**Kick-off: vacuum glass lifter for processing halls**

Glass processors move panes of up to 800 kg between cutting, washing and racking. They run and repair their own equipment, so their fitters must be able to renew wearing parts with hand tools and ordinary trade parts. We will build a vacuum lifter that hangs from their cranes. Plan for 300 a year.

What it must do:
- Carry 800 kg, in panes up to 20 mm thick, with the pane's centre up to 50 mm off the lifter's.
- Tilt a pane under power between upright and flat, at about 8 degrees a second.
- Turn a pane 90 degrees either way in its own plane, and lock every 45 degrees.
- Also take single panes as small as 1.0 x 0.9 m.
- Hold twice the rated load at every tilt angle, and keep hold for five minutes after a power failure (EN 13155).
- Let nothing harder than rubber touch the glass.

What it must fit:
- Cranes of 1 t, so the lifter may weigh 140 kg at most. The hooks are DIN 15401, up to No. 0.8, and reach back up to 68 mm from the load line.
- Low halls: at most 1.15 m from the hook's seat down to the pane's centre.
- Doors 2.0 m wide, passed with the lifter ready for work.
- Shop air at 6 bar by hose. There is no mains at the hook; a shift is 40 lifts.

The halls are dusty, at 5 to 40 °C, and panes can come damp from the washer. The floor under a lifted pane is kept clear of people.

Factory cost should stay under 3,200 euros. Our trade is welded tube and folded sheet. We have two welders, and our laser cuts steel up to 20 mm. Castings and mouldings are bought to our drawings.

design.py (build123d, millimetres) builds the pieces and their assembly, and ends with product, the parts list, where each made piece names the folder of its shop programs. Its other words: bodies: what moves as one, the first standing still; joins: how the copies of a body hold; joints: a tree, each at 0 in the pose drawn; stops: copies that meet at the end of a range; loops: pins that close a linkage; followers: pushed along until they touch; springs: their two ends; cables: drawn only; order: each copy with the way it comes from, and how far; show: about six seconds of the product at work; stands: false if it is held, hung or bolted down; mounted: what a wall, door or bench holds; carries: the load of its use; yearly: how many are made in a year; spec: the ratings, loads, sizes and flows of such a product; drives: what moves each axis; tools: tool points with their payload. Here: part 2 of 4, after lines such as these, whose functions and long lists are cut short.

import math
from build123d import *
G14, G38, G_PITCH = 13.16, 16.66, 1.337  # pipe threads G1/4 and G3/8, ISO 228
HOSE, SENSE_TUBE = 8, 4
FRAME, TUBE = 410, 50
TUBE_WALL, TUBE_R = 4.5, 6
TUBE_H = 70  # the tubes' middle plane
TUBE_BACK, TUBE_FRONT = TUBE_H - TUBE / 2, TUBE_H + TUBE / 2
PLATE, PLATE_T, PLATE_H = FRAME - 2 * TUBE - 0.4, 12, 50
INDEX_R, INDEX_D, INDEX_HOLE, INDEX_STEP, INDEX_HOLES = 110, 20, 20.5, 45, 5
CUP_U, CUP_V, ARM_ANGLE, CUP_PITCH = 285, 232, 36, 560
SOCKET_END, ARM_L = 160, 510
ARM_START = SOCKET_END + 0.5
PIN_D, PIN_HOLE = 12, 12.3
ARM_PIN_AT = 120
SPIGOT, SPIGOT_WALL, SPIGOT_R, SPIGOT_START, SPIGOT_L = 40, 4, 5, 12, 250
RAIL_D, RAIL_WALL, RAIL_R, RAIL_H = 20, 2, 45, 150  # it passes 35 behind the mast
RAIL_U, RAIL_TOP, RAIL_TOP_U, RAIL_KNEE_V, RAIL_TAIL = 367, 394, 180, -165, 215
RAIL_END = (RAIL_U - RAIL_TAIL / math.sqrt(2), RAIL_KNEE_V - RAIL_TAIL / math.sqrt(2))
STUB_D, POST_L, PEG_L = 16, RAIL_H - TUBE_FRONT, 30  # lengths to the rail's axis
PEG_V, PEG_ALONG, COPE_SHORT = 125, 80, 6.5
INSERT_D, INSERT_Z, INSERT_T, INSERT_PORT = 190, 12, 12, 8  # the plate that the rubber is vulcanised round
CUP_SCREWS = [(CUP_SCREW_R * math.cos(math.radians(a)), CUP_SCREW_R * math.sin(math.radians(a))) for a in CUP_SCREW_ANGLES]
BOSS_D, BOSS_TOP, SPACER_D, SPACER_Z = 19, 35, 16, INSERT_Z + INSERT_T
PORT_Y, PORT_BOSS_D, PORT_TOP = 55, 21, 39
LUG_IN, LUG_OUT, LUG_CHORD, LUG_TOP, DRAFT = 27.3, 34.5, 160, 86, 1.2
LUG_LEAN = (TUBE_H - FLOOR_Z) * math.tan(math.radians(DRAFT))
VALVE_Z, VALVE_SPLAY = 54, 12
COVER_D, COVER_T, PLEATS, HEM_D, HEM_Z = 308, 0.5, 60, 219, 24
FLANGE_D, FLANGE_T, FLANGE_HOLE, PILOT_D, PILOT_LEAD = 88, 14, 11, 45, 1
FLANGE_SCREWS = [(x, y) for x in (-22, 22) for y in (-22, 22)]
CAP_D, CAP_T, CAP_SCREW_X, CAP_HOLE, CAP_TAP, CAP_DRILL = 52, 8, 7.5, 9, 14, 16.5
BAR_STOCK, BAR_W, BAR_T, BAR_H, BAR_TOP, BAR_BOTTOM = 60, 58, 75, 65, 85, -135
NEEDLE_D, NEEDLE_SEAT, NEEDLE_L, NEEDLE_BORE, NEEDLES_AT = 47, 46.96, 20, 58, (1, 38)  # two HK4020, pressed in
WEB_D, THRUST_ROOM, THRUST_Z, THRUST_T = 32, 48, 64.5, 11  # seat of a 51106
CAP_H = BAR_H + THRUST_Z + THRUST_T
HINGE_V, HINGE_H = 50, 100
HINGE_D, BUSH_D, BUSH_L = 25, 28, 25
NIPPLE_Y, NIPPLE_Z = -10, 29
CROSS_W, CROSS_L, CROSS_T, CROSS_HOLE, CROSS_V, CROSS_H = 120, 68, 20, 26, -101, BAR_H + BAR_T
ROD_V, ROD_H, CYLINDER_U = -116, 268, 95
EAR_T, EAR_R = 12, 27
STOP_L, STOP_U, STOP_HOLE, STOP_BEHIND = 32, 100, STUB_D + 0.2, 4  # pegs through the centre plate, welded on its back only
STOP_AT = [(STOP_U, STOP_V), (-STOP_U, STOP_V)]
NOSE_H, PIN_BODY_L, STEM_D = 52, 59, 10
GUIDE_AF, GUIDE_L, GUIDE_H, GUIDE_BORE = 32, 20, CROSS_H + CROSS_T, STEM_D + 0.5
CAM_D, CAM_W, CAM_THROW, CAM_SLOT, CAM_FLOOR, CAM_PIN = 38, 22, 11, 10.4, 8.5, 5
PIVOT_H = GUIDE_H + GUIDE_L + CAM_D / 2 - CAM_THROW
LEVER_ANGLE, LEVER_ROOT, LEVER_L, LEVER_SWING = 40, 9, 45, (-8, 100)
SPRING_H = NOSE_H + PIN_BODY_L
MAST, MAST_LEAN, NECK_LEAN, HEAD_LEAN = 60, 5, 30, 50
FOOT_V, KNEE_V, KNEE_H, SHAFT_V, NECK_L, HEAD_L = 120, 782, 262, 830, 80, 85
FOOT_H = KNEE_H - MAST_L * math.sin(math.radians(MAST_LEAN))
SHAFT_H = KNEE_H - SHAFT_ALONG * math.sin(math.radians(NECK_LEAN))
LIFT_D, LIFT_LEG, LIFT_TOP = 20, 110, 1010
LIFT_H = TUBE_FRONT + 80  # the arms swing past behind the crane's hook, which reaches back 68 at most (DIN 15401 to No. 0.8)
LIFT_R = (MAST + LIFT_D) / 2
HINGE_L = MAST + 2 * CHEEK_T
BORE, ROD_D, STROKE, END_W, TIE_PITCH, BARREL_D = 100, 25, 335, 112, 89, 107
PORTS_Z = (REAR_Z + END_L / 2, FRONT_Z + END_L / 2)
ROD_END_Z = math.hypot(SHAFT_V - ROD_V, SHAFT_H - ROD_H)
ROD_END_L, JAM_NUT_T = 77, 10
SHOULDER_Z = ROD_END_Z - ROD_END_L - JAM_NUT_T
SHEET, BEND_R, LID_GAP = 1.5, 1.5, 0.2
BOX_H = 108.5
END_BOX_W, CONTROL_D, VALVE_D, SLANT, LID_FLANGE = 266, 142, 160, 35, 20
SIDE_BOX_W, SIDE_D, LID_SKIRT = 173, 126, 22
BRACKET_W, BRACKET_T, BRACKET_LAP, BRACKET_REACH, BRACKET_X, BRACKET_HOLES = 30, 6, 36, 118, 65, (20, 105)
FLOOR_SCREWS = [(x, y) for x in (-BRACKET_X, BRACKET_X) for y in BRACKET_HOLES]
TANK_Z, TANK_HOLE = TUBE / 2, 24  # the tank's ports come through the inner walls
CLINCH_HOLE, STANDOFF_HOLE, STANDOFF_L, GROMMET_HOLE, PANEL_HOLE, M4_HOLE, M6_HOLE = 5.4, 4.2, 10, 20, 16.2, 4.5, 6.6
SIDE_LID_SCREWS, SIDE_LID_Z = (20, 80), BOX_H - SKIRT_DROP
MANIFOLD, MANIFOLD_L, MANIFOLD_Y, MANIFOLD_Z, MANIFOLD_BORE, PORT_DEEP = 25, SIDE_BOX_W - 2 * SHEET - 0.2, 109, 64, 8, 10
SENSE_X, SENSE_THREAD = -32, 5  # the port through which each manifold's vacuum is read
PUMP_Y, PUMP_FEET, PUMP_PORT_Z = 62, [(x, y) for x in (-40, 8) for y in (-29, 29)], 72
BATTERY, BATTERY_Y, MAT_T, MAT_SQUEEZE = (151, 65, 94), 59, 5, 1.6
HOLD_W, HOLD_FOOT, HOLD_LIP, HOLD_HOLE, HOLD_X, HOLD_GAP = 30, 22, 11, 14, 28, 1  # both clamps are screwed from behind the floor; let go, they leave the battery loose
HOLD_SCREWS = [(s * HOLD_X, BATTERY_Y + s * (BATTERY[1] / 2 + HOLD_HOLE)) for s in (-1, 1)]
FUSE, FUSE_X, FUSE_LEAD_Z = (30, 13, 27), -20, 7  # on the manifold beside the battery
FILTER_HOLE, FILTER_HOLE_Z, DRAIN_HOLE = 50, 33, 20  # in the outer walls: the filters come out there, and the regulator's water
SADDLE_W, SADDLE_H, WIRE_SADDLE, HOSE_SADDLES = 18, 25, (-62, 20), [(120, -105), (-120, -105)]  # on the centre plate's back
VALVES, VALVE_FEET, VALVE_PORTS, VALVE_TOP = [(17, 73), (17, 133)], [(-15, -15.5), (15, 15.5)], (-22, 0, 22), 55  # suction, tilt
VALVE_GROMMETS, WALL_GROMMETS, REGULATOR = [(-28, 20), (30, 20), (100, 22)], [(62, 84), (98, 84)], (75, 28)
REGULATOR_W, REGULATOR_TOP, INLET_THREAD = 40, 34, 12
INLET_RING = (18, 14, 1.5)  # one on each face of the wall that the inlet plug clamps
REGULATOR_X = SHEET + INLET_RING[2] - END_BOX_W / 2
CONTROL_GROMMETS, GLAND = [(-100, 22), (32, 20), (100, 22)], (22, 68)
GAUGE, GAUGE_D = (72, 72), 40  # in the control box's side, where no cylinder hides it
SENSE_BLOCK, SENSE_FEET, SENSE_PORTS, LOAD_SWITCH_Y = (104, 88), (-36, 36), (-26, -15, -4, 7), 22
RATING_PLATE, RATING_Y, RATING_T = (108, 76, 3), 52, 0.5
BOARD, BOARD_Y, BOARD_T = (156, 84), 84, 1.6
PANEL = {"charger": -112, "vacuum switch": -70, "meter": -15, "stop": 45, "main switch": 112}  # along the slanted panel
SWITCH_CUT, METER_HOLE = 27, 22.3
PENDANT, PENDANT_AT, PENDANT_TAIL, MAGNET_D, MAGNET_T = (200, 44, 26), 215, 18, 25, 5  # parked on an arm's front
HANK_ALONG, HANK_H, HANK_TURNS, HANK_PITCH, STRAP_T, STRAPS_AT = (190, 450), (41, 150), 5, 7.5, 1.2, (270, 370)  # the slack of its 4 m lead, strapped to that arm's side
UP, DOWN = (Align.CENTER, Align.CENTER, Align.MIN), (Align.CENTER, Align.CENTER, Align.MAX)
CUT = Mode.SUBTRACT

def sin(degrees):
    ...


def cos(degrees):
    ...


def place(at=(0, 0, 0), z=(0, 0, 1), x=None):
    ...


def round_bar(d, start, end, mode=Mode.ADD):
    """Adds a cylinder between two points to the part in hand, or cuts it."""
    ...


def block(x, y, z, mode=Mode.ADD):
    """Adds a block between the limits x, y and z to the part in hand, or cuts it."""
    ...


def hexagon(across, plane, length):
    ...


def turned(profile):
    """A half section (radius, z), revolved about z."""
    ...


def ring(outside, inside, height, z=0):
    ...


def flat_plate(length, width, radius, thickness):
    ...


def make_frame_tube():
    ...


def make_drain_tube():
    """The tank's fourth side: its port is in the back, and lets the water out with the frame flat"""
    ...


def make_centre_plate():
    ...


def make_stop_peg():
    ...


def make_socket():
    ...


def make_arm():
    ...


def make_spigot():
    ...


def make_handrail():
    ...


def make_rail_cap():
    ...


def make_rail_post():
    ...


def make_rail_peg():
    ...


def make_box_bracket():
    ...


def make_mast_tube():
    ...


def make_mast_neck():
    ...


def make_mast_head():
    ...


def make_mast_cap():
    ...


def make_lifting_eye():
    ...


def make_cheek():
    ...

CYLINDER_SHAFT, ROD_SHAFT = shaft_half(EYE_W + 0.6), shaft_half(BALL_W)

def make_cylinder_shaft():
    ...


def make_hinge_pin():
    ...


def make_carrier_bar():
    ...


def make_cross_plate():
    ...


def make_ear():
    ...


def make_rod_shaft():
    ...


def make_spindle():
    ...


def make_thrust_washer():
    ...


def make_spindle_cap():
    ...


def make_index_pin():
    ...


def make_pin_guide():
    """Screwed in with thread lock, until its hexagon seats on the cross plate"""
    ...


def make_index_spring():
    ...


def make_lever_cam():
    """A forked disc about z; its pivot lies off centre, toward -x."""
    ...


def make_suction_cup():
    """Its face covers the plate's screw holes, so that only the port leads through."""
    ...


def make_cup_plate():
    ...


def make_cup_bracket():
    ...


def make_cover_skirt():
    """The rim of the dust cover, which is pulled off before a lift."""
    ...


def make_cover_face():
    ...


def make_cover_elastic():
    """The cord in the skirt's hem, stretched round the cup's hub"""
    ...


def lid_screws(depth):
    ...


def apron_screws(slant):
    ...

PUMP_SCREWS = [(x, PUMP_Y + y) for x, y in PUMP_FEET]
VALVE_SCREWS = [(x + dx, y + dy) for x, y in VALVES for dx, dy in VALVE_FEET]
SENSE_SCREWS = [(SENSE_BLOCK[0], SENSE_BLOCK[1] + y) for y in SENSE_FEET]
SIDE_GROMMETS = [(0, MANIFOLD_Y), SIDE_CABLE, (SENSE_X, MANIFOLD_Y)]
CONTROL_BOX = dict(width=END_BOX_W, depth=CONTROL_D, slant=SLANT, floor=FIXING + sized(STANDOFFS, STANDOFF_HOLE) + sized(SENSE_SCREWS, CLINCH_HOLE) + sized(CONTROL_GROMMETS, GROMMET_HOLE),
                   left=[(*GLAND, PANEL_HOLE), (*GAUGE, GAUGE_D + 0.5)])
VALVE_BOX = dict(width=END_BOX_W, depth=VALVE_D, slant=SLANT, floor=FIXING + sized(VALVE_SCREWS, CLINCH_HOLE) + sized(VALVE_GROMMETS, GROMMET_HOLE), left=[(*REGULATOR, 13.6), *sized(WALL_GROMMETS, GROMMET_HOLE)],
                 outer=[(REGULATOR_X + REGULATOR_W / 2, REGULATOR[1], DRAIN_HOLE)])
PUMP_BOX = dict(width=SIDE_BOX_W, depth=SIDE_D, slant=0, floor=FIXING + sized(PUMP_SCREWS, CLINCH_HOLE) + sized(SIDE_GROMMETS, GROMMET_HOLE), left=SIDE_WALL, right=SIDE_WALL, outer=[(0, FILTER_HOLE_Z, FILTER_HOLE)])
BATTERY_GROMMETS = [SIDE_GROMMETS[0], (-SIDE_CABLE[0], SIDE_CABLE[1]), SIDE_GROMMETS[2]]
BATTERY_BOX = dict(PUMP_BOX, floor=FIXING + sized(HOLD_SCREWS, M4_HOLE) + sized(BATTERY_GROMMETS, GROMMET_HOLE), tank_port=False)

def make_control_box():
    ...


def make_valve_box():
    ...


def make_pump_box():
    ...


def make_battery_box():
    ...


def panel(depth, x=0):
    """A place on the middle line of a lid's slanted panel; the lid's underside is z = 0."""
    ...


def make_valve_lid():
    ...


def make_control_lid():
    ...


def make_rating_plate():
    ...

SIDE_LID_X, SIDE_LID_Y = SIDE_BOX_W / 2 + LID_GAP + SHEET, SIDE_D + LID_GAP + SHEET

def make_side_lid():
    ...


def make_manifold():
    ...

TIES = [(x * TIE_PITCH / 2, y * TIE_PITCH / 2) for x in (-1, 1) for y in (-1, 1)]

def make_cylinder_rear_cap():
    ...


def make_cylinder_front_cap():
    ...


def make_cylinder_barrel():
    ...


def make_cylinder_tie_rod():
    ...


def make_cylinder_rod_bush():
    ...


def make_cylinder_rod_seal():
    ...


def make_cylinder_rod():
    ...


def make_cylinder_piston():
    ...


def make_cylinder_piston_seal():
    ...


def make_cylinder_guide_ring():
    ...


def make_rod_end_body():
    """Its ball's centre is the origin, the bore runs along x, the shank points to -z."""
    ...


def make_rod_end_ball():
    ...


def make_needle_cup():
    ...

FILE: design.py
def make_needles():
    with BuildPart() as needles:
        add(ring(43.7, 41.5, NEEDLE_L - 2.2, 1.1))
        with Locations((0, 0, NEEDLE_L / 2)):
            with PolarLocations(21.25, 41):
                Cylinder(1.24, NEEDLE_L - 3.6)
    return needles.part


THRUST_BORE, THRUST_D, THRUST_RACE_T, THRUST_BALL, THRUST_PITCH_R = 30, 47, 3.75, 6.35, 19.25


def make_thrust_housing_washer():
    with BuildPart() as washer:
        add(ring(THRUST_D, WEB_D, THRUST_RACE_T))
        with Locations((0, 0, THRUST_T / 2 + 0.11)):
            Torus(THRUST_PITCH_R, 0.52 * THRUST_BALL, mode=CUT)
    return washer.part


def make_thrust_shaft_washer():
    """With the caged balls that run on it."""
    with BuildPart() as washer:
        add(ring(THRUST_D - 0.2, THRUST_BORE, THRUST_RACE_T))
        add(ring(45.8, 31.2, 2.2, THRUST_T / 2 - 1.1))
        with Locations((0, 0, THRUST_T / 2)):
            with PolarLocations(THRUST_PITCH_R, 17):
                Sphere(THRUST_BALL / 2)
    return washer.part


def make_hinge_bush():
    r = (BUSH_D + 0.04) / 2  # as sold, oversize for an H7 bore
    return turned([(HINGE_D / 2, 0), (r - 0.4, 0), (r, 1), (r, BUSH_L - 1), (r - 0.4, BUSH_L), (HINGE_D / 2, BUSH_L)])


def socket_screw(d, length, head, key):
    """head: its half section (radius, z) from the bearing face to the top."""
    top = head[-1][1]
    with BuildPart() as screw:
        add(turned([(0, -length), (0.42 * d, -length), (d / 2, 0.08 * d - length), (d / 2, 0), *head, (0, top)]))
        add(hexagon(key, Plane.XY.offset(0.45 * top), top), mode=CUT)
    return screw.part


def cap_screw(d, length):
    head, key = {8: (13, 6), 10: (16, 8), 12: (18, 10)}[d]
    return socket_screw(d, length, [(head / 2, 0), (head / 2, 0.9 * d), (head / 2 - 0.1 * d, d)], key)


def button_screw(d, length):
    head, key = {3: (5.7, 2), 4: (7.6, 2.5), 6: (10.5, 4), 10: (17.5, 6)}[d]
    k = 0.55 * d
    return socket_screw(d, length, [(head / 2, 0), (head / 2, 0.15 * k), (0.45 * head, 0.4 * k), (0.34 * head, 0.76 * k), (0.21 * head, k)], key)


def nut(d, across, height):
    with BuildPart() as body:
        add(hexagon(across, Plane.XY, height))
        Hole(d / 2)
    return body.part


def make_clinch_nut():
    return turned([(2, -0.9), (CLINCH_HOLE / 2, -0.9), (CLINCH_HOLE / 2, 0), (3.95, 0), (3.95, 2), (2, 2)])


CLIP_END = 5.5  # from a clevis pin's cross hole to its end


def clevis_pin(length):
    with BuildPart() as pin:
        add(turned([(0, -length), (PIN_D / 2 - 1.5, -length), (PIN_D / 2, 2.5 - length), (PIN_D / 2, 0), (10, 0), (10, 2.4), (8.4, 4), (0, 4)]))
        round_bar(3.2, (-PIN_D, 0, CLIP_END - length), (PIN_D, 0, CLIP_END - length), CUT)
    return pin.part


def make_r_clip():
    wire, length = 2.5, 45
    grip, loop, bend, y = (PIN_D + wire) / 2 + 0.05, 2.4 * wire, 2 * wire, 3.2 * wire
    x = math.sqrt((grip + bend) ** 2 - y**2)
    back = -x - math.sqrt((bend + loop) ** 2 - (y - loop) ** 2)
    f, g, tip = loop / (loop + bend), grip / (grip + bend), length + back - loop - wire / 2
    with BuildPart() as clip:
        with BuildLine() as path:
            Line((tip, 0), (back, 0))
            a = TangentArc((back, 0), (back + f * (-x - back), loop + f * (y - loop)), tangent=(-1, 0))
            b = TangentArc(a @ 1, (-g * x, g * y), tangent=a % 1)
            c = TangentArc(b @ 1, (g * x, g * y), tangent=b % 1)
            TangentArc(c @ 1, (x + 0.77 * bend, y - 0.64 * bend), tangent=c % 1)
        with BuildSketch(Plane((tip, 0, 0), z_dir=(-1, 0, 0))):
            Circle(wire / 2)
        sweep(path=path.line)
    return clip.part


def make_friction_washer():
    """Stuck to the tube and squeezed by a quarter by the lug, it keeps the cup square"""
    return ring(24, PIN_D + 1, 4)


def make_spring_pin():
    with BuildPart() as pin:
        add(turned([(1.5, -10), (2, -10), (CAM_PIN / 2 + 0.02, -9), (CAM_PIN / 2 + 0.02, 9), (2, 10), (1.5, 10)]))
        block((-0.3, 0.3), (0, CAM_PIN), (-10, 10), CUT)
    return pin.part


def make_lever_stud():
    with BuildPart() as stud:
        Cylinder(4, LEVER_L, align=DOWN)
        chamfer(stud.edges().group_by(Axis.Z)[0], 0.6)
    return stud.part


def make_ball_knob():
    with BuildPart() as knob:
        with Locations((0, 0, 13)):
            Sphere(16)
        split(bisect_by=Plane.XY)
        round_bar(8, (0, 0, 0), (0, 0, 12), CUT)
    return knob.part


def make_grease_nipple():
    with BuildPart() as nipple:
        add(turned([(0, -5.5), (3, -5.5), (3, 3), (2.4, 5.5), (2.4, 6.5), (3.25, 8), (3.25, 9), (2, 10.5), (0, 10.5)]))
        add(hexagon(7, Plane.XY, 3))
    return nipple.part


def make_tube_plug():
    inside = TUBE - 2 * TUBE_WALL
    with BuildPart() as plug:
        add(flat_plate(TUBE, TUBE, TUBE_R, 4))
        fillet(plug.edges().group_by(Axis.Z)[-1], 1.6)
        with Locations((0, 0, -17)):
            add(flat_plate(inside - 2.4, inside - 2.4, 1, 17))
        with Locations(*[(0, 0, -z) for z in (4, 8, 12, 16)]):
            add(flat_plate(inside, inside, TUBE_R - TUBE_WALL, 0.9))
        with Locations((0, 0, -17)):
            add(flat_plate(inside - 6, inside - 6, 1, 17), mode=CUT)
    return plug.part


def grommet_rim(hole):
    groove, rim = hole / 2, hole / 2 + 1.5
    return [(rim - 1, 1.5), (rim, 0.5), (rim, 0), (groove, 0), (groove, -SHEET), (rim, -SHEET), (rim, -SHEET - 0.5), (rim - 2, -SHEET - 2)]


def make_grommet():
    return turned([(7.5, 1.5), *grommet_rim(GROMMET_HOLE), (7.5, -SHEET - 2)])


def make_blind_grommet():
    inside = FILTER_HOLE / 2 - 2.5
    return turned([(0, 1.5), *grommet_rim(FILTER_HOLE), (inside, -SHEET - 2), (inside, 0), (0, 0)])


# ---- Bought: fittings, valves and pump. A fitting seats on z = 0 with its thread toward -z ----

STRAIGHT_L, ELBOW_H, ELBOW_L, THREAD_L, RESTRICTOR_H, SENSE_L = 21, 16, 23.5, 7, 20, 16.7
INSERT = {HOSE: 18.5, SENSE_TUBE: 15}


def push_in_mouth(root, mouth, tube=HOSE):
    """Adds a socket for the tube, with its release collar, to the part in hand."""
    root, mouth = Vector(root), Vector(mouth)
    way = (mouth - root).normalized()
    round_bar(1.2 * tube + 4.9, root, mouth - way * 2.5)
    round_bar(tube + 2, mouth - way * 2.5, mouth - way * 1.4)
    round_bar(tube + 4, mouth - way * 1.4, mouth)


def tube_bore(root, mouth, tube=HOSE):
    root, mouth = Vector(root), Vector(mouth)
    round_bar(tube + 0.2, mouth - (mouth - root).normalized() * INSERT[tube], mouth, CUT)
    round_bar(0.7 * tube, root, mouth, CUT)


def threaded_stud(thread, across, length=THREAD_L):
    add(hexagon(across, Plane.XY, 5.5))
    add(turned([(0, -length), (thread / 2 - 0.8, -length), (thread / 2, 0.8 - length), (thread / 2, 0), (0, 0)]))


def make_straight_fitting():
    with BuildPart() as fitting:
        threaded_stud(G14, 16)
        push_in_mouth((0, 0, 0), (0, 0, STRAIGHT_L))
        tube_bore((0, 0, -THREAD_L), (0, 0, STRAIGHT_L))
    return fitting.part


def make_sense_fitting():
    with BuildPart() as fitting:
        threaded_stud(SENSE_THREAD, 10, 4)
        push_in_mouth((0, 0, 0), (0, 0, SENSE_L), SENSE_TUBE)
        tube_bore((0, 0, -4), (0, 0, SENSE_L), SENSE_TUBE)
    return fitting.part


def swivel_fitting(thread, across, ways, height=ELBOW_H):
    with BuildPart() as fitting:
        threaded_stud(thread, across, THREAD_L + (len(ways) > 1) * 2)
        round_bar(15.5, (0, 0, 0), (0, 0, height + 8))
        for s in ways:
            push_in_mouth((0, 0, height), (s * ELBOW_L, 0, height))
        round_bar(6, (0, 0, -THREAD_L - 2), (0, 0, height + 3.5), CUT)
        for s in ways:
            tube_bore((0, 0, height), (s * ELBOW_L, 0, height))
    return fitting.part


def make_cylinder_elbow():
    """Its needle meters the air that leaves the port, so that the load only sinks slowly if a hose fails."""
    with BuildPart() as elbow:
        add(swivel_fitting(G38, 20, [1], RESTRICTOR_H))
        add(hexagon(9, Plane.XY.offset(RESTRICTOR_H + 8), 3))
        round_bar(5, (0, 0, RESTRICTOR_H + 8), (0, 0, RESTRICTOR_H + 14))
        round_bar(10, (0, 0, RESTRICTOR_H + 14), (0, 0, RESTRICTOR_H + 19))
    return elbow.part


def make_hose_tee():
    with BuildPart() as tee:
        push_in_mouth((0, 0, 0), (ELBOW_L, 0, 0))
        push_in_mouth((0, 0, 0), (-ELBOW_L, 0, 0))
        round_bar(14, (0, 0, 0), (0, 0, 8))
        push_in_mouth((0, 0, 8), (0, 0, ELBOW_L))
        for mouth in ((ELBOW_L, 0, 0), (-ELBOW_L, 0, 0), (0, 0, ELBOW_L)):
            tube_bore((0, 0, 0), mouth)
    return tee.part


def make_throttle():
    with BuildPart() as throttle:
        for s in (1, -1):
            push_in_mouth((0, 0, 0), (s * ELBOW_L, 0, 0))
        block((-8, 8), (-8, 8), (-9, 14))
        round_bar(5, (0, 0, 14), (0, 0, 20))
        round_bar(11, (0, 0, 20), (0, 0, 26))
        for s in (1, -1):
            tube_bore((0, 0, 0), (s * ELBOW_L, 0, 0))
    return throttle.part


BANJO_AXIS, BANJO_L, BANJO_H, BANJO_D, BALL_VALVE_L = VALVE_Z - PORT_TOP, 17, 24, 19, 33


def make_banjo_body():
    """It takes the ball valve on the bench, and is pointed along the arm before its bolt is tightened."""
    with BuildPart() as body:
        block((0, BANJO_L), (-8.5, 8.5), (BANJO_AXIS - 8.5, BANJO_AXIS + 8.5))
        chamfer(body.edges().filter_by(Axis.X), 2)
        round_bar(BANJO_D, (0, 0, 0), (0, 0, BANJO_H))
        round_bar(G14 + 0.1, (0, 0, 0), (0, 0, BANJO_H), CUT)
        round_bar(7.5, (0, 0, BANJO_AXIS), (BANJO_L, 0, BANJO_AXIS), CUT)
        round_bar(G14, (BANJO_L - 9.5, 0, BANJO_AXIS), (BANJO_L, 0, BANJO_AXIS), CUT)
    return body.part


def make_banjo_bolt():
    neck, head = 5.6, BANJO_H + 4
    with BuildPart() as bolt:
        add(turned([(0, -9), (G14 / 2, -9), (G14 / 2, BANJO_AXIS - 6), (neck, BANJO_AXIS - 5), (neck, BANJO_AXIS + 4), (G14 / 2, BANJO_AXIS + 5), (G14 / 2, BANJO_H),
                    (BANJO_D / 2, BANJO_H), (BANJO_D / 2, head - 1), (BANJO_D / 2 - 1, head), (0, head)]))
        round_bar(7.5, (0, 0, -9), (0, 0, BANJO_AXIS + 4), CUT)
        round_bar(7, (-BANJO_D, 0, BANJO_AXIS), (BANJO_D, 0, BANJO_AXIS), CUT)
        add(hexagon(6, Plane.XY.offset(head - 5), 5), mode=CUT)
    return bolt.part


def make_ball_valve_body():
    with BuildPart() as body:
        round_bar(19, (-12, 0, 0), (21, 0, 0))
        add(hexagon(20, Plane.YZ.offset(10), 11))
        add(hexagon(20, Plane.YZ.offset(-12), 5))
        round_bar(G14, (-21, 0, 0), (-12, 0, 0))
        round_bar(10, (0, 0, 0), (0, 0, 16.7))
        round_bar(8, (-21, 0, 0), (21, 0, 0), CUT)
        round_bar(G14, (12, 0, 0), (21, 0, 0), CUT)
        Sphere(5.75, mode=CUT)
        round_bar(5.2, (0, 0, 0), (0, 0, 17), CUT)
        block((-1, 6), (-1, 6), (14.5, 17), CUT)  # a quarter turn for the handle's tab
    return body.part


def make_ball_valve_handle():
    with BuildPart() as handle:
        Sphere(5.6)
        round_bar(5, (0, 0, 0), (0, 0, 18))
        round_bar(8, (-6, 0, 0), (6, 0, 0), CUT)
        with BuildSketch(Plane.XY.offset(17)):
            Circle(5)
            SlotOverall(24, 5.5)
        extrude(amount=10)
        block((2, 4.8), (-1, 1), (15, 17))
    return handle.part


CHECK_L, FILTER_L = 28, 42


def make_check_valve():
    with BuildPart() as valve:
        threaded_stud(G14, 17)
        add(hexagon(17, Plane.XY, CHECK_L))
        round_bar(6, (0, 0, -THREAD_L), (0, 0, CHECK_L), CUT)
        round_bar(G14, (0, 0, CHECK_L - 9), (0, 0, CHECK_L), CUT)
    return valve.part


def make_vacuum_filter():
    with BuildPart() as strainer:
        threaded_stud(G14, 16, THREAD_L - 1)
        round_bar(23, (0, 0, 5.5), (0, 0, FILTER_L - 12))
        push_in_mouth((0, 0, FILTER_L - 12), (0, 0, FILTER_L))
        tube_bore((0, 0, -THREAD_L), (0, 0, FILTER_L))
    return strainer.part


def make_drain_plug():
    with BuildPart() as plug:
        round_bar(18, (0, 0, 0), (0, 0, 3))
        round_bar(G14, (0, 0, -12), (0, 0, 0))
        add(hexagon(6, Plane.XY.offset(-4), 7), mode=CUT)
    return plug.part


SEAL_D, SEAL_WEB, SEAL_BORE, SEAL_T, SEAL_LIP = 20.57, 16.2, 13.74, 2.03, 0.3


def make_bonded_seal_lip():
    r, w = SEAL_BORE / 2, SEAL_WEB / 2 - 0.01
    lower = [(r, 0.3 * SEAL_T), (r + 0.25 * (w - r), -SEAL_LIP), (r + 0.5 * (w - r), -SEAL_LIP), (w, 0)]
    return turned([*lower, *[(x, SEAL_T - z) for x, z in reversed(lower)]])


SENSE_FOOT_T, SENSE_H, SENSE_TOP = 6, 16, 26


def make_sense_block():
    """One passage joins both manifolds, the gauge and the two switches that read the cups."""
    with BuildPart() as body:
        add(flat_plate(14, SENSE_FEET[1] - SENSE_FEET[0] + 12, 2, SENSE_FOOT_T))
        block((-7, 7), (SENSE_PORTS[0] - 5.5, LOAD_SWITCH_Y + 8), (0, SENSE_H))
        for y in SENSE_PORTS:
            push_in_mouth((0, y, SENSE_H), (0, y, SENSE_TOP), SENSE_TUBE)
            tube_bore((0, y, SENSE_FOOT_T), (0, y, SENSE_TOP), SENSE_TUBE)
        round_bar(4, (0, SENSE_PORTS[0] - 2, SENSE_FOOT_T), (0, LOAD_SWITCH_Y + 3, SENSE_FOOT_T), CUT)
        round_bar(SENSE_THREAD, (0, LOAD_SWITCH_Y, SENSE_FOOT_T), (0, LOAD_SWITCH_Y, SENSE_H), CUT)
        with Locations(*[(0, y) for y in SENSE_FEET]):
            Hole(M4_HOLE / 2)
    return body.part


GAUGE_DEPTH, GAUGE_PORT, GAUGE_BEZEL, GAUGE_NUT_T = 22, 36, 4, 5


def make_vacuum_gauge():
    r = GAUGE_D / 2
    with BuildPart() as gauge:
        add(turned([(0, -GAUGE_DEPTH), (r - 1, -GAUGE_DEPTH), (r - 1, -10), (r, -10), (r, 0), (r + 2.5, 0), (r + 2.5, GAUGE_BEZEL - 1), (r + 1.5, GAUGE_BEZEL), (r - 2, GAUGE_BEZEL), (r - 2, 0), (0, 0)]))
        push_in_mouth((0, 0, -GAUGE_DEPTH), (0, 0, -GAUGE_PORT), SENSE_TUBE)
        tube_bore((0, 0, -12), (0, 0, -GAUGE_PORT), SENSE_TUBE)
        with BuildSketch(Plane.XY.offset(0.5)):
            Circle(2)
            Polygon((-1, -5), (1, -5), (0.2, r - 5), (-0.2, r - 5), align=None, rotation=-135)
        extrude(amount=0.6)
    return gauge.part


def make_gauge_dial():
    with BuildPart() as dial:
        with BuildSketch():
            Circle(GAUGE_D / 2 - 2.1)
            with PolarLocations(GAUGE_D / 2 - 5, 11, -45, 270, endpoint=True):
                Rectangle(3, 0.6, mode=CUT)
        extrude(amount=0.5)
    return dial.part


def make_air_plug():
    with BuildPart() as plug:
        threaded_stud(G14, 17, INLET_THREAD)
        add(turned([(0, 5.5), (6, 5.5), (6, 11), (4.7, 12), (4.7, 15), (6, 16), (6, 18), (5, 20), (5, 26), (0, 26)]))  # 7.2 mm Euro coupling
        round_bar(7.2, (0, 0, -INLET_THREAD), (0, 0, 26), CUT)
    return plug.part


def make_filter_regulator():
    """Its inlet face lies on x = 0; the knob points to -y, the bowl to +y, the outlet to +z."""
    x = REGULATOR_W / 2
    with BuildPart() as unit:
        block((0, REGULATOR_W), (-x, x), (-x, x))
        round_bar(28, (x, -x, 0), (x, -x - 26, 0))
        round_bar(33, (x, x, 0), (x, x + 42, 0))
        round_bar(9, (x, x + 42, 0), (x, x + 52, 0))
        push_in_mouth((x, 0, x), (x, 0, REGULATOR_TOP))
        round_bar(G14, (0, 0, 0), (10, 0, 0), CUT)
        round_bar(8, (0, 0, 0), (x + 4, 0, 0), CUT)
        tube_bore((x, 0, 0), (x, 0, REGULATOR_TOP))
    return unit.part


VALVE_BASE_T, VALVE_PLUG = 6, (80, 0, 45)


def make_solenoid_valve():
    """A spool valve on its sub-base, with three push-in ports on top and a silencer at the side."""
    with BuildPart() as valve:
        add(flat_plate(87, 40, 2, VALVE_BASE_T))
        block((-43.5, 43.5), (-11, 11), (0, 41))
        round_bar(10, (-32, -11, 20), (-32, -19, 20))
        for x in VALVE_PORTS:
            push_in_mouth((x, 0, 41), (x, 0, VALVE_TOP))
            tube_bore((x, 0, 24), (x, 0, VALVE_TOP))
        with Locations(*VALVE_FEET):
            Hole(4.3 / 2)
    return valve.part


def make_solenoid_coil():
    with BuildPart() as coil:
        block((43.5, 57.5), (-11, 11), (8, 41))
        block((57.5, 86.5), (-11, 11), (9, 38))
        round_bar(14, (86.5, 0, 23), (94.5, 0, 23))
        block((VALVE_PLUG[0] - 12, VALVE_PLUG[0] + 6), (-7, 7), (38, VALVE_PLUG[2]))
    return coil.part


PUMP_FOOT_T, PUMP_HEAD_X, PUMP_END_X, PUMP_AXIS_Z = 6, -28, 42, 33


def make_pump_head():
    with BuildPart() as head:
        block((-48, 16), (-33.5, 33.5), (0, PUMP_FOOT_T))
        block((-72, PUMP_HEAD_X), (-22, 22), (PUMP_FOOT_T, 62))
        block((-75, PUMP_HEAD_X), (-24, 24), (62, PUMP_PORT_Z + 12))
        round_bar(14, (-52, 0, PUMP_PORT_Z + 12), (-52, 0, PUMP_PORT_Z + 24))  # silencer
        round_bar(G14, (PUMP_HEAD_X, 0, PUMP_PORT_Z), (PUMP_HEAD_X - 9, 0, PUMP_PORT_Z), CUT)
        round_bar(6, (PUMP_HEAD_X, 0, PUMP_PORT_Z), (-52, 0, PUMP_PORT_Z), CUT)
        for x, y in PUMP_FEET:
            round_bar(M4_HOLE, (x, y, 0), (x, y, PUMP_FOOT_T), CUT)
    return head.part


def make_pump_motor():
    with BuildPart() as motor:
        round_bar(44, (PUMP_HEAD_X, 0, PUMP_AXIS_Z), (PUMP_END_X, 0, PUMP_AXIS_Z))
        fillet(motor.edges().group_by(Axis.X)[-1], 3)
        block((PUMP_END_X - 16, PUMP_END_X - 4), (-31, -18), (PUMP_AXIS_Z - 6, PUMP_AXIS_Z + 6))  # terminals
    return motor.part


# ---- Bought: electrics. A panel part seats on z = 0 ----

TERMINALS = [(62, -20), (62, 20)]


def make_battery():
    with BuildPart() as battery:
        add(flat_plate(*BATTERY[:2], 3, BATTERY[2]))
        for x, y in TERMINALS:
            block((x - 4, x + 6), (y - 3, y + 3), (BATTERY[2], BATTERY[2] + 5))
    return battery.part


def panel_part(front, thread, depth):
    """front: the half section (radius, z) of what shows."""
    return turned([(0, -depth), (thread / 2 - 1, -depth), (thread / 2 - 1, -12), (thread / 2, -12), (thread / 2, 0), *front, (0, front[-1][1])])


def make_fuse_holder():
    """The cap pulls off the top; a lead leaves each end."""
    length, width, height = FUSE
    with BuildPart() as holder:
        add(flat_plate(length, width, 2, height / 2))
        add(flat_plate(length - 8, width - 2, 2, height))
    return holder.part


def make_wire_saddle():
    with BuildPart() as saddle:
        add(flat_plate(SADDLE_W, SADDLE_W, 2, 2))
        with BuildSketch(Plane.XZ):
            with Locations((0, SADDLE_H / 2)):
                RectangleRounded(SADDLE_W, SADDLE_H, 4)
                RectangleRounded(SADDLE_W - 3, SADDLE_H - 3, 2.5, mode=CUT)
        extrude(amount=2, both=True)
        block((-0.4, 0.4), (-2, 2), (SADDLE_H - 2, SADDLE_H), CUT)
    return saddle.part


KEY_DEPTH, STOP_DEPTH, SOCKET_DEPTH, METER_DEPTH, SWITCH_DEPTH = 26, 34, 16, 30, 26


def make_key_switch():
    """The key is drawn once it is switched on."""
    with BuildPart() as switch:
        add(panel_part([(9.5, 0), (9.5, 2), (8, 4), (6, 4), (6, 3.5)], 16, KEY_DEPTH))
        block((-0.9, 0.9), (-3.5, 3.5), (-8, 4), CUT)
    return switch.part


def make_stop_button():
    return panel_part([(10, 0), (10, 5), (6, 5), (6, 9), (15, 11), (15, 16), (12, 19), (6, 20.5)], 16, STOP_DEPTH)


def make_charging_socket():
    with BuildPart() as socket:
        add(panel_part([(9.5, 0), (9.5, 2.5), (8, 2.5), (8, 9)], 16, SOCKET_DEPTH))
        round_bar(13.2, (0, 0, 1), (0, 0, 9), CUT)
        for x in (-3.8, 3.8):
            round_bar(2, (x, 0, 1), (x, 0, 7))
    return socket.part


def make_battery_meter():
    return panel_part([(14.5, 0), (14.5, 6), (13, 7.5)], 22, METER_DEPTH)


SWITCH_PORT = (0, 6)


def make_vacuum_switch():
    with BuildPart() as switch:
        add(flat_plate(33, 33, 2, 7))
        block((-11, 11), (-3, 11), (6.5, 7), CUT)  # display
        with Locations((-8, -9, 7), (0, -9, 7), (8, -9, 7)):
            Cylinder(2.5, 1, align=UP)
        half = SWITCH_CUT / 2 - 0.2
        block((-half, half), (-half, half), (-SWITCH_DEPTH, 0))
        for s in (1, -1):  # spring tabs behind the panel
            with BuildSketch(Plane.XZ):
                Polygon((s * (half - 1), -SHEET), (s * (half + 0.8), -SHEET), (s * (half - 1), -12), align=None)
            extrude(amount=4, both=True)
        push_in_mouth((*SWITCH_PORT, -SWITCH_DEPTH), (*SWITCH_PORT, -SWITCH_DEPTH - 10), SENSE_TUBE)
        tube_bore((*SWITCH_PORT, -12), (*SWITCH_PORT, -SWITCH_DEPTH - 10), SENSE_TUBE)
    return switch.part


PORT_SWITCH_L = 28


def port_switch(thread, across, length):
    """A vacuum switch that screws into a port; its lead leaves the end."""
    with BuildPart() as switch:
        threaded_stud(thread, across, length)
        add(hexagon(across, Plane.XY, 12))
        round_bar(across - 1, (0, 0, 12), (0, 0, PORT_SWITCH_L))
        round_bar(0.4 * thread, (0, 0, -length), (0, 0, 6), CUT)
    return switch.part


GLAND_L, PENDANT_CABLE = 23, 7


def make_cable_gland():
    with BuildPart() as gland:
        add(turned([(0, -8), (8, -8), (8, 0), (9, 0), (9, 18), (6, GLAND_L), (0, GLAND_L)]))
        add(hexagon(19, Plane.XY, 5.5))
        add(hexagon(19, Plane.XY.offset(9), 7))
        round_bar(PENDANT_CABLE, (0, 0, -8), (0, 0, GLAND_L), CUT)
    return gland.part


PENDANT_STOP_X = 174


def make_pendant():
    """Its magnetic back lies on z = 0, the cable enters at x = 0. Buttons: enable, grip, tilt flat, tilt upright, release; then the lamp and the stop."""
    length, width, thick = PENDANT
    with BuildPart() as pendant:
        with Locations((length / 2, 0, 0)):
            add(flat_plate(length, width, 10, thick))
        fillet(pendant.edges().group_by(Axis.Z)[-1], 4)
        with Locations((76, 0, thick)):
            with GridLocations(26, 0, 5, 1):
                Cylinder(9, 2, align=UP)
        round_bar(8, (148, 0, thick), (148, 0, thick + 2))
        round_bar(20, (PENDANT_STOP_X, 0, thick), (PENDANT_STOP_X, 0, thick + 4))
        round_bar(13, (-PENDANT_TAIL, 0, thick / 2), (0, 0, thick / 2))
        round_bar(MAGNET_D + 0.1, (length / 2, 0, 0), (length / 2, 0, MAGNET_T), CUT)
    return pendant.part


def make_pendant_stop():
    return turned([(0, 4), (6, 4), (6, 8), (15, 10), (15, 15), (12, 18), (6, 19.5), (0, 19.5)])


STRAP_W, STRAP_H = HANK_TURNS * HANK_PITCH + 2 * STRAP_T, HANK_PITCH + 2 * STRAP_T


def make_cable_strap():
    with BuildPart() as strap:
        with BuildSketch(Plane.XZ):
            with Locations((0, STRAP_H / 2)):
                SlotOverall(STRAP_W, STRAP_H)
                SlotOverall(STRAP_W - 2 * STRAP_T, HANK_PITCH, mode=CUT)
        extrude(amount=6, both=True)
    return strap.part


# ---- Places ----

HANG = CUP_V + CUP_PITCH * sin(ARM_ANGLE) + COVER_D / 2  # the spindle's height when the crane has lowered it to the floor
ON_FRAME = place((0, 0, HANG), (0, -1, 0), (1, 0, 0))


def at(u, v, h, z=(0, 0, 1), x=None):
    return ON_FRAME * place((u, v, h), z, x)


def point(where, *xyz):
    return [round(c, 3) for c in (where * Pos(*xyz)).position]


def way(where, *xyz):
    return [round(c, 5) for c in (where * Pos(*xyz)).position - where.position]


SIDES = (1, -1)
CORNERS = [(1, 1), (-1, 1), (-1, -1), (1, -1)]
RIGHT, LEFT, ABOVE, BELOW, FRONT, BACK = (1, 0, 0), (-1, 0, 0), (0, 1, 0), (0, -1, 0), (0, 0, 1), (0, 0, -1)
QUARTERS = [ON_FRAME * Rot(0, 0, angle) for angle in (0, 90, 180, 270)]
CONTROL_AT, PUMP_AT, VALVE_AT, BATTERY_AT = BOXES = [q * Pos(0, FRAME / 2, TUBE_BACK) for q in QUARTERS]
SIDE_BOXES = [PUMP_AT, BATTERY_AT]


def on_arm(corner, along, aside=0, h=TUBE_H):
    """(u, v, h) of a point along an arm, and aside from it toward the level centre line."""
    return (corner[0] * (CUP_U + along * cos(ARM_ANGLE) + aside * sin(ARM_ANGLE)), corner[1] * (CUP_V + along * sin(ARM_ANGLE) - aside * cos(ARM_ANGLE)), h)


def arm_way(corner):
    return (corner[0] * cos(ARM_ANGLE), corner[1] * sin(ARM_ANGLE), 0)


ARMS = [at(*on_arm(c, 0), (0, 0, -c[0] * c[1]), arm_way(c)) * Rot(180, 0, 0) for c in CORNERS]  # x runs out, y away from the level centre line
CUPS = [at(*on_arm(c, s, 0, 0), FRONT, Vector(arm_way(c)) * -c[0] * c[1]) for s in (0, CUP_PITCH) for c in CORNERS]  # the port faces the level centre line
BANJOS = [cup * Pos(0, PORT_Y, PORT_TOP) * Rot(0, 0, VALVE_SPLAY if c[0] * c[1] > 0 else 180 - VALVE_SPLAY) for cup, c in zip(CUPS, 2 * CORNERS)]
BALL_VALVES = [b * Pos(BANJO_L + 12, 0, BANJO_AXIS) for b in BANJOS]
CUP_FITTINGS = [b * place((BANJO_L + BALL_VALVE_L, 0, BANJO_AXIS), RIGHT, (0, 1, 0)) for b in BANJOS]
CUP_PIN_L, ARM_PIN_L = 75, 60
CUP_PINS = [cup * place((0, LUG_LEAN - LUG_OUT - 0.25, TUBE_H), BELOW, RIGHT) for cup in CUPS]
ARM_PINS = [at(*on_arm(c, ARM_PIN_AT, -TUBE / 2), Vector(on_arm(c, 0, -1)) - Vector(on_arm(c, 0)), arm_way(c)) for c in CORNERS]


def post_along(u_plus_v):
    """Where a diagonal of the handrail crosses a socket."""
    return (u_plus_v - CUP_U - CUP_V) / (cos(ARM_ANGLE) + sin(ARM_ANGLE))


POSTS = [at(*on_arm(c, post_along(RAIL_TOP + RAIL_TOP_U if c[1] > 0 else RAIL_U - RAIL_KNEE_V), 0, TUBE_FRONT), FRONT, (c[0], -c[1], 0)) for c in CORNERS]
RAIL_CAPS = [at(s * RAIL_END[0], RAIL_END[1], RAIL_H, (-s, -1, 0)) for s in SIDES]
PEG_ROOTS = [((s * RAIL_U, v), (s, 0, 0)) for s in SIDES for v in (PEG_V, -PEG_V)] + [((s * (RAIL_TOP_U + PEG_ALONG * cos(45)), RAIL_TOP - PEG_ALONG * sin(45)), (s, 1, 0)) for s in SIDES]
PEGS = [at(*root, RAIL_H, out, Vector(out).cross(Vector(FRONT))) * Pos(0, 0, -PEG_L) for root, out in PEG_ROOTS]

MAST_AT = at(0, FOOT_V, FOOT_H, RIGHT, (0, cos(MAST_LEAN), sin(MAST_LEAN)))
NECK_AT = at(0, KNEE_V, KNEE_H, RIGHT, (0, cos(NECK_LEAN), -sin(NECK_LEAN)))
HEAD_AT = NECK_AT * Pos(NECK_L, 0, 0) * Rot(0, 0, NECK_LEAN - HEAD_LEAN)
HINGE_AT, SHAFT_AT, ROD_SHAFT_AT = at(0, HINGE_V, HINGE_H, LEFT, FRONT), at(0, SHAFT_V, SHAFT_H, LEFT, FRONT), at(0, ROD_V, ROD_H, LEFT, FRONT)
RAM_LINE = at(0, SHAFT_V, SHAFT_H, (0, ROD_V - SHAFT_V, ROD_H - SHAFT_H), RIGHT)
CYLINDERS = [RAM_LINE * Pos(s * CYLINDER_U, 0, 0) for s in SIDES]
CYLINDER_ELBOWS = [cylinder * place((0, END_W / 2, z), (0, 1, 0), (-s, 0, 0)) for cylinder, s in zip(CYLINDERS, SIDES) for z in PORTS_Z]
TEES = [RAM_LINE * Pos(0, END_W / 2 + RESTRICTOR_H, z) for z in PORTS_Z]
THROTTLES = [at(u, v, h, FRONT, (cos(20), sin(20), 0)) for u, v, h in ((134, -268, 200), (116, -292, 200))]
CAM_AT = at(0, -INDEX_R, PIVOT_H + CAM_THROW, RIGHT, FRONT)
LEVER_AT = CAM_AT * place((0, 0, 0), (cos(LEVER_ANGLE), sin(LEVER_ANGLE), 0))
CARRIER_AT = at(0, 0, BAR_H)


def both_ends(where, z):
    return [where * Rot(turn, 0, 0) * Pos(0, 0, z) for turn in (0, 180)]


SHAFT_ENDS = both_ends(SHAFT_AT, CYLINDER_SHAFT[-1][1]) + both_ends(ROD_SHAFT_AT, ROD_SHAFT[-1][1])
HINGE_ENDS = both_ends(HINGE_AT, HINGE_L / 2)
TANK_PORTS = [box * place((0, 0, TANK_Z), (0, 1, 0), x) for box, x in zip(BOXES, (LEFT, RIGHT, FRONT))]
TANK_SIDES = [q * Pos(0, (FRAME - TUBE) / 2, TUBE_H) for q in QUARTERS]
DRAIN_AT = TANK_SIDES[3] * place((0, 0, -TUBE / 2), BACK)
MANIFOLDS = [box * Pos(0, MANIFOLD_Y, MANIFOLD_Z) for box in SIDE_BOXES]
MANIFOLD_TEES = [m * place((s * SIDE_BOX_W / 2, 0, 0), (s, 0, 0), (0, 1, 0)) for m in MANIFOLDS for s in SIDES]
FILTERS = [m * place((0, 0, -MANIFOLD / 2), BACK) for m in MANIFOLDS]
SENSE_FITTINGS = [m * place((SENSE_X, 0, -MANIFOLD / 2), BACK) for m in MANIFOLDS]
PUMP = PUMP_AT * Pos(0, PUMP_Y, SHEET)
CHECK_VALVE = PUMP * place((PUMP_HEAD_X, 0, PUMP_PORT_Z), RIGHT)
SOLENOIDS = [VALVE_AT * Pos(x, y, SHEET) for x, y in VALVES]
REGULATOR_AT = VALVE_AT * Pos(REGULATOR_X, *REGULATOR)
INLET_AT = REGULATOR_AT * place(z=LEFT)
FUSE_AT = BATTERY_AT * Pos(FUSE_X, MANIFOLD_Y, MANIFOLD_Z + MANIFOLD / 2)
FILTER_CAPS = [box * place((0, SIDE_D, FILTER_HOLE_Z), ABOVE) for box in SIDE_BOXES]
BUFFERS = [BATTERY_AT * place((s * (SIDE_BOX_W / 2 - SHEET), BATTERY_Y, BATTERY[2] / 2), (s, 0, 0)) for s in SIDES]
HOLDS = [BATTERY_AT * Pos(0, BATTERY_Y, SHEET) * Rot(0, 0, a) * Pos(HOLD_X, BATTERY[1] / 2, 0) for a in (180, 0)]
GLAND_AT = CONTROL_AT * place((-END_BOX_W / 2, *GLAND), LEFT)
GAUGE_AT = CONTROL_AT * place((-END_BOX_W / 2, *GAUGE), LEFT, FRONT)
SENSE_AT = CONTROL_AT * Pos(*SENSE_BLOCK, SHEET)
LOAD_SWITCH_AT = SENSE_AT * Pos(0, LOAD_SWITCH_Y, SENSE_H)
BOARD_AT = CONTROL_AT * Pos(0, BOARD_Y, STANDOFF_L)
ON_PANEL = {name: CONTROL_AT * Pos(0, 0, BOX_H) * panel(CONTROL_D, x) for name, x in PANEL.items()}
PARKING = CORNERS[2]
PENDANT_PARKED = at(*on_arm(PARKING, PENDANT_AT, 0, TUBE_FRONT), FRONT, arm_way(PARKING))

STRAPS = [at(*on_arm(PARKING, s, -TUBE / 2, HANK_H[0] + (HANK_TURNS - 1) * HANK_PITCH / 2), Vector(on_arm(PARKING, 0, -1)) - Vector(on_arm(PARKING, 0)), FRONT) for s in STRAPS_AT]
BOX_NAMES = ["Control box-1", "Pump box-1", "Valve box-1", "Battery box-1"]
CONTROL_CASE, PUMP_CASE, VALVE_CASE = BOX_NAMES[:3]
# Each grommet, and the box that it sits in
GROMMETS = [(box * Pos(x, y, SHEET), name) for box, name, holes in zip(BOXES, BOX_NAMES, (CONTROL_GROMMETS, SIDE_GROMMETS, VALVE_GROMMETS, BATTERY_GROMMETS)) for x, y in holes]
GROMMETS += [(VALVE_AT * place((-END_BOX_W / 2, y, z), LEFT), VALVE_CASE) for y, z in WALL_GROMMETS]
# Each M4 screw: where its head bears, how far under that its clinch nut sits, and in which piece
LID_SCREWS = [(box * Pos(x, y, BOX_H + SHEET), 2 * SHEET, name) for box, name, depth in ((CONTROL_AT, CONTROL_CASE, CONTROL_D), (VALVE_AT, VALVE_CASE, VALVE_D)) for x, y in lid_screws(depth)]
LID_SCREWS += [(box * place((s * SIDE_LID_X, y, SIDE_LID_Z), (s, 0, 0)), 2 * SHEET + LID_GAP, name) for box, name in zip(SIDE_BOXES, BOX_NAMES[1::2]) for s in SIDES for y in SIDE_LID_SCREWS]
LID_SCREWS += [(box * place((x, size["depth"] + LID_GAP + SHEET, z), ABOVE), 2 * SHEET + LID_GAP, name)
               for box, name, size in zip(BOXES, BOX_NAMES, (CONTROL_BOX, PUMP_BOX, VALVE_BOX, BATTERY_BOX)) for x, z in apron_screws(size["slant"])]
SHEET_SCREWS = LID_SCREWS + [(BATTERY_AT * place((x, y, 0), BACK), 2 * SHEET, f"Battery clamp-{k + 1}") for k, (x, y) in enumerate(HOLD_SCREWS)]
FEET = ((PUMP_AT, PUMP_CASE, PUMP_SCREWS, PUMP_FOOT_T), (VALVE_AT, VALVE_CASE, VALVE_SCREWS, VALVE_BASE_T), (CONTROL_AT, CONTROL_CASE, SENSE_SCREWS, SENSE_FOOT_T))
FOOT_SCREWS = [(box * Pos(x, y, SHEET + t), SHEET + t, name) for box, name, holes, t in FEET for x, y in holes]
CLINCH_NUTS = [(w * place((0, 0, -under), BACK), name) for w, under, name in SHEET_SCREWS + FOOT_SCREWS]


def places_of(rows):
    return [row[0] for row in rows]


def copies(piece, places):
    return [where * piece for where in places]


if __name__ == "__main__":
    assembly = Compound(children=[
        MAST_AT * make_mast_tube(),  # Mast tube-1
        NECK_AT * make_mast_neck(),  # Mast neck-1
        HEAD_AT * make_mast_head(),  # Mast head-1
        *copies(make_mast_cap(), [MAST_AT * place(z=LEFT, x=FRONT), HEAD_AT * place((HEAD_L, 0, 0), RIGHT, FRONT)]),  # Mast cap
        at(0, LIFT_TOP - LIFT_R - LIFT_D / 2, LIFT_H) * make_lifting_eye(),  # Lifting eye-1
        SHAFT_AT * make_cylinder_shaft(),  # Cylinder shaft-1
        *copies(make_cheek(), [HINGE_AT * Pos(0, 0, z) for z in (MAST / 2, -HINGE_L / 2)]),  # Cheek
        HINGE_AT * make_hinge_pin(),  # Hinge pin-1
        *copies(ring(37, 13, 3), HINGE_ENDS),  # Hinge washer
        *copies(cap_screw(12, 20), [w * Pos(0, 0, 3) for w in HINGE_ENDS]),  # Hinge screw, thread lock
        *copies(ring(35, HINGE_D, 0.5), both_ends(HINGE_AT, BAR_W / 2 + 0.25)),  # Hinge shim
        *copies(ring(30, 10.5, 2.5), SHAFT_ENDS),  # Keeper washer
        *copies(button_screw(10, 16), [w * Pos(0, 0, 2.5) for w in SHAFT_ENDS]),  # Keeper screw, thread lock
        *copies(make_cylinder_rear_cap(), CYLINDERS),  # Cylinder rear cap
        *copies(make_cylinder_barrel(), CYLINDERS),  # Cylinder barrel
        *copies(make_cylinder_front_cap(), CYLINDERS),  # Cylinder front cap
        *copies(make_cylinder_tie_rod(), [c * Pos(x, y, 0) for c in CYLINDERS for x, y in TIES]),  # Cylinder tie rod
        *copies(make_cylinder_rod_bush(), CYLINDERS),  # Cylinder rod bush
        *copies(make_cylinder_rod_seal(), CYLINDERS),  # Cylinder rod seal
        *copies(make_cylinder_rod(), CYLINDERS),  # Cylinder rod
        *copies(make_cylinder_piston(), CYLINDERS),  # Cylinder piston
        *copies(make_cylinder_piston_seal(), CYLINDERS),  # Cylinder piston seal
        *copies(make_cylinder_guide_ring(), CYLINDERS),  # Cylinder guide ring
        *copies(nut(20, 30, JAM_NUT_T), [c * Pos(0, 0, SHOULDER_Z) for c in CYLINDERS]),  # Jam nut
        *copies(make_rod_end_body(), [c * Pos(0, 0, ROD_END_Z) for c in CYLINDERS]),  # Rod end
        *copies(make_rod_end_ball(), [c * Pos(0, 0, ROD_END_Z) for c in CYLINDERS]),  # Rod end ball
        *copies(make_cylinder_elbow(), CYLINDER_ELBOWS),  # Cylinder elbow
        *copies(make_hose_tee(), TEES),  # Hose tee
        *copies(make_throttle(), THROTTLES),  # Throttle
        CARRIER_AT * make_carrier_bar(),  # Carrier bar-1
        at(0, CROSS_V, CROSS_H) * make_cross_plate(),  # Cross plate-1
        *copies(make_ear(), [ROD_SHAFT_AT * Pos(0, 0, z) for z in (CROSS_W / 2, -CROSS_W / 2 - EAR_T)]),  # Ear
        ROD_SHAFT_AT * make_rod_shaft(),  # Rod shaft-1
        *copies(make_hinge_bush(), both_ends(HINGE_AT, BAR_W / 2 - BUSH_L)),  # Hinge bush
        *copies(make_needle_cup(), [CARRIER_AT * Pos(0, 0, z) for z in NEEDLES_AT]),  # Needle bearing cup
        *copies(make_needles(), [CARRIER_AT * Pos(0, 0, z) for z in NEEDLES_AT]),  # Needle bearing needles
        CARRIER_AT * Pos(0, 0, THRUST_Z) * make_thrust_housing_washer(),  # Thrust bearing housing washer-1
        at(0, 0, CAP_H, BACK) * make_thrust_shaft_washer(),  # Thrust bearing shaft washer-1
        CARRIER_AT * place((BAR_W / 2, NIPPLE_Y, NIPPLE_Z), RIGHT) * make_grease_nipple(),  # Grease nipple-1
        at(0, -INDEX_R, NOSE_H) * make_index_pin(),  # Index pin-1
        at(0, -INDEX_R, SPRING_H) * make_index_spring(),  # Index spring-1
        at(0, -INDEX_R, GUIDE_H, FRONT, ABOVE) * make_pin_guide(),  # Pin guide-1
        CAM_AT * make_lever_cam(),  # Lever cam-1
        CAM_AT * Pos(-CAM_THROW, 0, 0) * make_spring_pin(),  # Lever pivot-1
        LEVER_AT * Pos(0, 0, LEVER_ROOT + LEVER_L) * make_lever_stud(),  # Lever stud, thread lock-1
        LEVER_AT * Pos(0, 0, LEVER_ROOT + LEVER_L - 12) * make_ball_knob(),  # Ball knob-1
        at(0, 0, PLATE_H) * make_spindle(),  # Spindle-1
        *copies(cap_screw(10, 25), [at(x, y, PLATE_H - FLANGE_T, BACK) for x, y in FLANGE_SCREWS]),  # Spindle screw, thread lock
        at(0, 0, PLATE_H + PLATE_T) * make_thrust_washer(),  # Thrust washer-1
        at(0, 0, CAP_H) * make_spindle_cap(),  # Spindle cap-1
        *copies(cap_screw(8, 20), [at(s * CAP_SCREW_X, 0, CAP_H + CAP_T) for s in SIDES]),  # Cap screw, thread lock
        *copies(make_frame_tube(), TANK_SIDES[:3]),  # Frame tube
        TANK_SIDES[3] * make_drain_tube(),  # Drain tube-1
        at(0, 0, PLATE_H) * make_centre_plate(),  # Centre plate-1
        *copies(make_stop_peg(), [at(u, v, PLATE_H - STOP_BEHIND) for u, v in STOP_AT]),  # Stop peg
        *copies(make_socket(), ARMS),  # Socket
        *copies(make_box_bracket(), [box * Pos(s * BRACKET_X, 0, -BRACKET_T) for box in BOXES for s in SIDES]),  # Box bracket
        at(0, 0, RAIL_H) * make_handrail(),  # Handrail-1
        *copies(make_rail_cap(), RAIL_CAPS),  # Rail cap
        *copies(make_rail_post(), POSTS),  # Rail post
        *copies(make_rail_peg(), PEGS),  # Rail peg
        *copies(make_arm(), [arm * Pos(ARM_START, 0, 0) for arm in ARMS]),  # Arm
        *copies(make_spigot(), [arm * Pos(SPIGOT_START, TUBE / 2 - TUBE_WALL - SPIGOT / 2, 0) for arm in ARMS]),  # Spigot
        *copies(make_tube_plug(), [arm * place((ARM_START + ARM_L, 0, 0), RIGHT, FRONT) for arm in ARMS]),  # Tube plug
        *copies(clevis_pin(ARM_PIN_L), ARM_PINS),  # Arm pin
        *copies(ring(24, 13, 2.5), [pin * Pos(0, 0, -TUBE - 2.5) for pin in ARM_PINS]),  # Pin washer
        *copies(make_suction_cup(), CUPS),  # Suction cup
        *copies(make_cup_plate(), [cup * Pos(0, 0, INSERT_Z) for cup in CUPS]),  # Cup plate
        *copies(make_cup_bracket(), CUPS),  # Cup bracket
        *copies(cap_screw(8, 20), [cup * Pos(x, y, BOSS_TOP) for cup in CUPS for x, y in CUP_SCREWS]),  # Cup screw, thread lock
        *copies(make_banjo_body(), BANJOS),  # Cup elbow
        *copies(make_banjo_bolt(), BANJOS),  # Cup elbow bolt
        *copies(make_ball_valve_body(), BALL_VALVES),  # Ball valve
        *copies(make_ball_valve_handle(), BALL_VALVES),  # Ball valve handle
        *copies(make_straight_fitting(), [*CUP_FITTINGS, CHECK_VALVE * Pos(0, 0, CHECK_L)]),  # Push-in fitting
        *copies(clevis_pin(CUP_PIN_L), CUP_PINS),  # Cup pin
        *copies(make_r_clip(), [pin * Pos(0, 0, CLIP_END - length) for pins, length in ((CUP_PINS, CUP_PIN_L), (ARM_PINS, ARM_PIN_L)) for pin in pins]),  # R-clip
        *copies(make_friction_washer(), [w for cup in CUPS for w in both_ends(cup * place((0, 0, TUBE_H), (0, 1, 0), (1, 0, 0)), TUBE / 2)]),  # Friction washer
        *copies(make_cover_skirt(), CUPS),  # Cover skirt
        *copies(make_cover_face(), [cup * Pos(0, 0, -COVER_T) for cup in CUPS]),  # Cover face
        *copies(make_cover_elastic(), CUPS),  # Cover elastic
        CONTROL_AT * make_control_box(),  # Control box-1
        PUMP_AT * make_pump_box(),  # Pump box-1
        VALVE_AT * make_valve_box(),  # Valve box-1
        BATTERY_AT * make_battery_box(),  # Battery box-1
        CONTROL_AT * Pos(0, 0, BOX_H) * make_control_lid(),  # Control lid-1
        CONTROL_AT * Pos(0, RATING_Y, BOX_H + SHEET) * make_rating_plate(),  # Rating plate-1
        VALVE_AT * Pos(0, 0, BOX_H) * make_valve_lid(),  # Valve lid-1
        *copies(make_side_lid(), [box * Pos(0, 0, BOX_H) for box in SIDE_BOXES]),  # Side lid
        *copies(button_screw(6, 8), [box * Pos(x, y, SHEET) for box in BOXES for x, y in FLOOR_SCREWS]),  # Box screw, thread lock
        *copies(button_screw(4, 6), places_of(SHEET_SCREWS)),  # Sheet screw, thread lock
        *copies(button_screw(4, 10), places_of(FOOT_SCREWS)),  # Foot screw, thread lock
        *copies(make_clinch_nut(), places_of(CLINCH_NUTS)),  # Clinch nut
        *copies(make_grommet(), places_of(GROMMETS)),  # Grommet
        *copies(make_blind_grommet(), FILTER_CAPS),  # Blind grommet
        *copies(swivel_fitting(G14, 16, [1]), TANK_PORTS[1:]),  # Tank elbow
        TANK_PORTS[0] * port_switch(G14, 19, THREAD_L),  # Pump switch-1
        DRAIN_AT * ring(SEAL_D, SEAL_WEB, SEAL_T),  # Bonded seal ring-1
        DRAIN_AT * make_bonded_seal_lip(),  # Bonded seal lip-1
        DRAIN_AT * Pos(0, 0, SEAL_T) * make_drain_plug(),  # Drain plug-1
        *copies(make_manifold(), MANIFOLDS),  # Manifold
        *copies(swivel_fitting(G14, 16, SIDES), MANIFOLD_TEES),  # Manifold tee
        *copies(make_vacuum_filter(), FILTERS),  # Vacuum filter
        *copies(make_sense_fitting(), SENSE_FITTINGS),  # Sense fitting
        SENSE_AT * make_sense_block(),  # Sense block-1
        LOAD_SWITCH_AT * port_switch(SENSE_THREAD, 14, 4),  # Load switch-1
        GAUGE_AT * make_vacuum_gauge(),  # Vacuum gauge-1
        GAUGE_AT * make_gauge_dial(),  # Vacuum gauge dial-1
        GAUGE_AT * Pos(0, 0, -SHEET - GAUGE_NUT_T) * nut(GAUGE_D, GAUGE_D + 6, GAUGE_NUT_T),  # Gauge nut-1
        PUMP * make_pump_head(),  # Vacuum pump-1
        PUMP * make_pump_motor(),  # Vacuum pump motor-1
        CHECK_VALVE * make_check_valve(),  # Check valve-1
        SOLENOIDS[0] * make_solenoid_valve(),  # Suction valve-1
        *copies(make_solenoid_coil(), [SOLENOIDS[0] * Rot(0, 0, a) for a in (0, 180)]),  # Suction valve coil
        SOLENOIDS[1] * make_solenoid_valve(),  # Tilt valve-1
        *copies(make_solenoid_coil(), [SOLENOIDS[1] * Rot(0, 0, a) for a in (0, 180)]),  # Tilt valve coil
        REGULATOR_AT * make_filter_regulator(),  # Filter regulator-1
        *copies(ring(*INLET_RING), [INLET_AT * Pos(0, 0, z) for z in (0, INLET_RING[2] + SHEET)]),  # Sealing ring
